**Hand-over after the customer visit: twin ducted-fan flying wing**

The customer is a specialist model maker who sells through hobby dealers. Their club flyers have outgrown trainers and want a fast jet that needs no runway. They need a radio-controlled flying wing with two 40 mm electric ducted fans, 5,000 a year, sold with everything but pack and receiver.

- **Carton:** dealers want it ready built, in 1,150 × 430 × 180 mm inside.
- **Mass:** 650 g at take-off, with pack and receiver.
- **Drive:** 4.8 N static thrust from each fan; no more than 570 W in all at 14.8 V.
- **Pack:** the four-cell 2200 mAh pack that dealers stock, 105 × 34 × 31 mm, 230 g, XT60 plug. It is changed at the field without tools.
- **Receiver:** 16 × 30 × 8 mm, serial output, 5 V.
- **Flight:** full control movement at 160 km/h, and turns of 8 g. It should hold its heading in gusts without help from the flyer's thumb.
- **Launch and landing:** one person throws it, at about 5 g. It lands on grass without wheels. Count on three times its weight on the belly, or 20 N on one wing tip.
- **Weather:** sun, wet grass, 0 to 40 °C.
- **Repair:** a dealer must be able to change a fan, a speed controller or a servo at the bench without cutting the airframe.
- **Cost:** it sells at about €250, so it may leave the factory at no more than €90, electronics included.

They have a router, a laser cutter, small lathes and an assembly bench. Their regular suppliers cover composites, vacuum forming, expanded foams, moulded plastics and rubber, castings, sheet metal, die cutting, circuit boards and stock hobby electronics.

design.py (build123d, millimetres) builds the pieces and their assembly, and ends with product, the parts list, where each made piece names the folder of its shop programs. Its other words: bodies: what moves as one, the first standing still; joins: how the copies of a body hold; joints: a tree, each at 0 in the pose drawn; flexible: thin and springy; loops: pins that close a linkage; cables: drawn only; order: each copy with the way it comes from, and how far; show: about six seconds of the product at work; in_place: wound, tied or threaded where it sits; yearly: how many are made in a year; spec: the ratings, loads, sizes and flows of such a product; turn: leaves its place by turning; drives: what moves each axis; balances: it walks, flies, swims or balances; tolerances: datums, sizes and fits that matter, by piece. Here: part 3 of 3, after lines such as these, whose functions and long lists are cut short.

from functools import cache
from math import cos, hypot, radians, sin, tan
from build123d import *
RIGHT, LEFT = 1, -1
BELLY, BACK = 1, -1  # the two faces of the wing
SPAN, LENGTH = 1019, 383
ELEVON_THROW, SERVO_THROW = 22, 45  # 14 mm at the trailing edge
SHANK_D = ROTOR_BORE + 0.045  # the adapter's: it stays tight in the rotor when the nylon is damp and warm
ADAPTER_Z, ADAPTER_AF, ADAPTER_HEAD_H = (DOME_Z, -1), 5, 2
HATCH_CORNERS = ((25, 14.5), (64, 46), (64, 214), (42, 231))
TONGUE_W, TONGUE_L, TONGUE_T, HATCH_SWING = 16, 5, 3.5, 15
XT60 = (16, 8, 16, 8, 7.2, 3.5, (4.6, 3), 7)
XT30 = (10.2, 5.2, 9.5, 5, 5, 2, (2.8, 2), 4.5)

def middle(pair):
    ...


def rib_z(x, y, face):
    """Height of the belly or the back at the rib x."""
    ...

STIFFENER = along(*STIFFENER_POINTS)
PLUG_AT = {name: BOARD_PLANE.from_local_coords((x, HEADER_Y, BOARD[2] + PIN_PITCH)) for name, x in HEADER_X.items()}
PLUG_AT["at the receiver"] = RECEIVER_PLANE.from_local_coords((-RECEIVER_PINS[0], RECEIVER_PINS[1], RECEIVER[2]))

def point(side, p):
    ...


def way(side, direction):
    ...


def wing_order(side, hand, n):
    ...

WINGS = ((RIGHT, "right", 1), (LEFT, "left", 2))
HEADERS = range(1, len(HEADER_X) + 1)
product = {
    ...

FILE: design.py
    "order": [
        {"put": ["Wing-1"]},
        {"put": ["Spar-1"], "from": [0, 0, -1], "travel": 50},
        *[{"put": [f"Stiffener-{n}"], "from": way(side, -STIFFENER.z_dir), "travel": 40} for side, _, n in WINGS],
        {"put": ["Lid-1"], "from": [0, 0, -1], "travel": 50},
        *[step for wing in WINGS for step in wing_order(*wing)],
        {"put": ["Belly skid-1"], "from": [0, 0, 1], "travel": 30},
        {"group": "gyro", "steps": [
            {"put": ["Gyro board-1"]},
            {"put": ["Feed chip-1"], "from": [0, 0, -1], "travel": 15},
            {"put": [f"Pin header-{k}" for k in HEADERS], "from": [0, 0, -1], "travel": 15},
            {"put": ["Gyro pad-1"], "from": [0, 0, 1], "travel": 10},
        ]},
        {"put": ["@gyro"], "from": [0, 0, -1], "travel": 70},
        {"group": "taped tray", "steps": [{"put": ["Tray-1"]}, {"put": ["Grip tape-1"], "from": [0, 0, -1], "travel": 10}]},
        {"put": ["@taped tray"], "from": [0, 0, -1], "travel": 70},
        # The Y harness is soldered, sheathed and tested on the bench, and only plugged in here
        *[{"put": [f"Harness socket-{n}"], "path": [[-side * (XT30[3] + 1), 0, 0], [0, 0, -60]]} for side, _, n in WINGS],
        {"put": ["Harness plug-1"], "from": [0, 0, -1], "travel": 60},
        {"put": ["Receiver-1"], "from": [0, 0, -1], "travel": 70},
        {"put": [f"Signal plug-{k + 1}" for k in range(len(PLUG_AT))], "from": [0, 0, -1], "travel": 60},
        {"put": ["Bay magnet-1", "Bay magnet-2", "Fin-1", "Fin-2"], "from": [0, 0, -1], "travel": 40},
        {"put": ["Battery-1"], "from": [0, 0, -1], "travel": 60},
        {"put": ["Battery strap-1", "Battery strap-2"], "in_place": "threaded"},  # laid through the tray before that is glued in, and closed here
        {"put": ["Battery socket-1"], "path": [[0, XT60[3] + 1, 0], [0, 0, -60]]},
        {"group": "hatch", "steps": [{"put": ["Hatch-1"]}, {"put": ["Hatch magnet-1", "Hatch magnet-2"], "from": [0, 0, 1], "travel": 10}]},
        {"put": ["@hatch"], "turn": {"at": point(RIGHT, (0, HATCH_CORNERS[-1][1], rib_z(0, HATCH_CORNERS[-1][1], BACK))), "axis": [1, 0, 0], "angle": HATCH_SWING}, "path": [[0, -2, -1], [0, 0, -50]]},
    ],
    "show": [
        {"move": {"right fan": 720, "left fan": 720}, "seconds": 1, "steady": True},
        {"move": {"right fan": 1800, "left fan": 1800, "right servo": -SERVO_THROW, "left servo": -SERVO_THROW}, "seconds": 1, "steady": True},  # climb
        {"move": {"right fan": 2880, "left fan": 2880, "right servo": SERVO_THROW, "left servo": SERVO_THROW}, "seconds": 1, "steady": True},  # dive
        {"move": {"right fan": 3960, "left fan": 3960, "right servo": -SERVO_THROW, "left servo": SERVO_THROW}, "seconds": 1, "steady": True},  # roll right
        {"move": {"right fan": 5040, "left fan": 5040, "right servo": SERVO_THROW, "left servo": -SERVO_THROW}, "seconds": 1, "steady": True},  # roll left
        {"move": {"right fan": 5400, "left fan": 6480, "right servo": 0, "left servo": 0}, "seconds": 1, "steady": True},  # yaw by unequal thrust
    ],
    "balances": True,
    "tolerances": {"Adapter": {"features": [{"at": [SHANK_D / 2, 0, middle(ADAPTER_Z)], "size": "h7"}]}},
    "spec": {
        "size": [SPAN, LENGTH, None],
        # With its wires and the pack at the front of the bay it balances 160 aft of the nose, 9 ahead of the neutral point;
        "grams": 650,
        "volts": 14.8,
        "watts": 570,
        "loads": [
            *[{"on": f"Fan housing-{n}", "newtons": 4.8, "way": [0, -1, 0]} for _, _, n in WINGS],  # thrust
            *[{"on": f"Ball stud-{n}", "newtons": 21, "way": [0, 1, 0]} for _, _, n in WINGS],  # a servo stalled at the end of its travel
            {"on": "Tray-1", "newtons": 18, "way": [0, 0, 1]},  # the pack in a turn of 8 g
        ],
    },
}
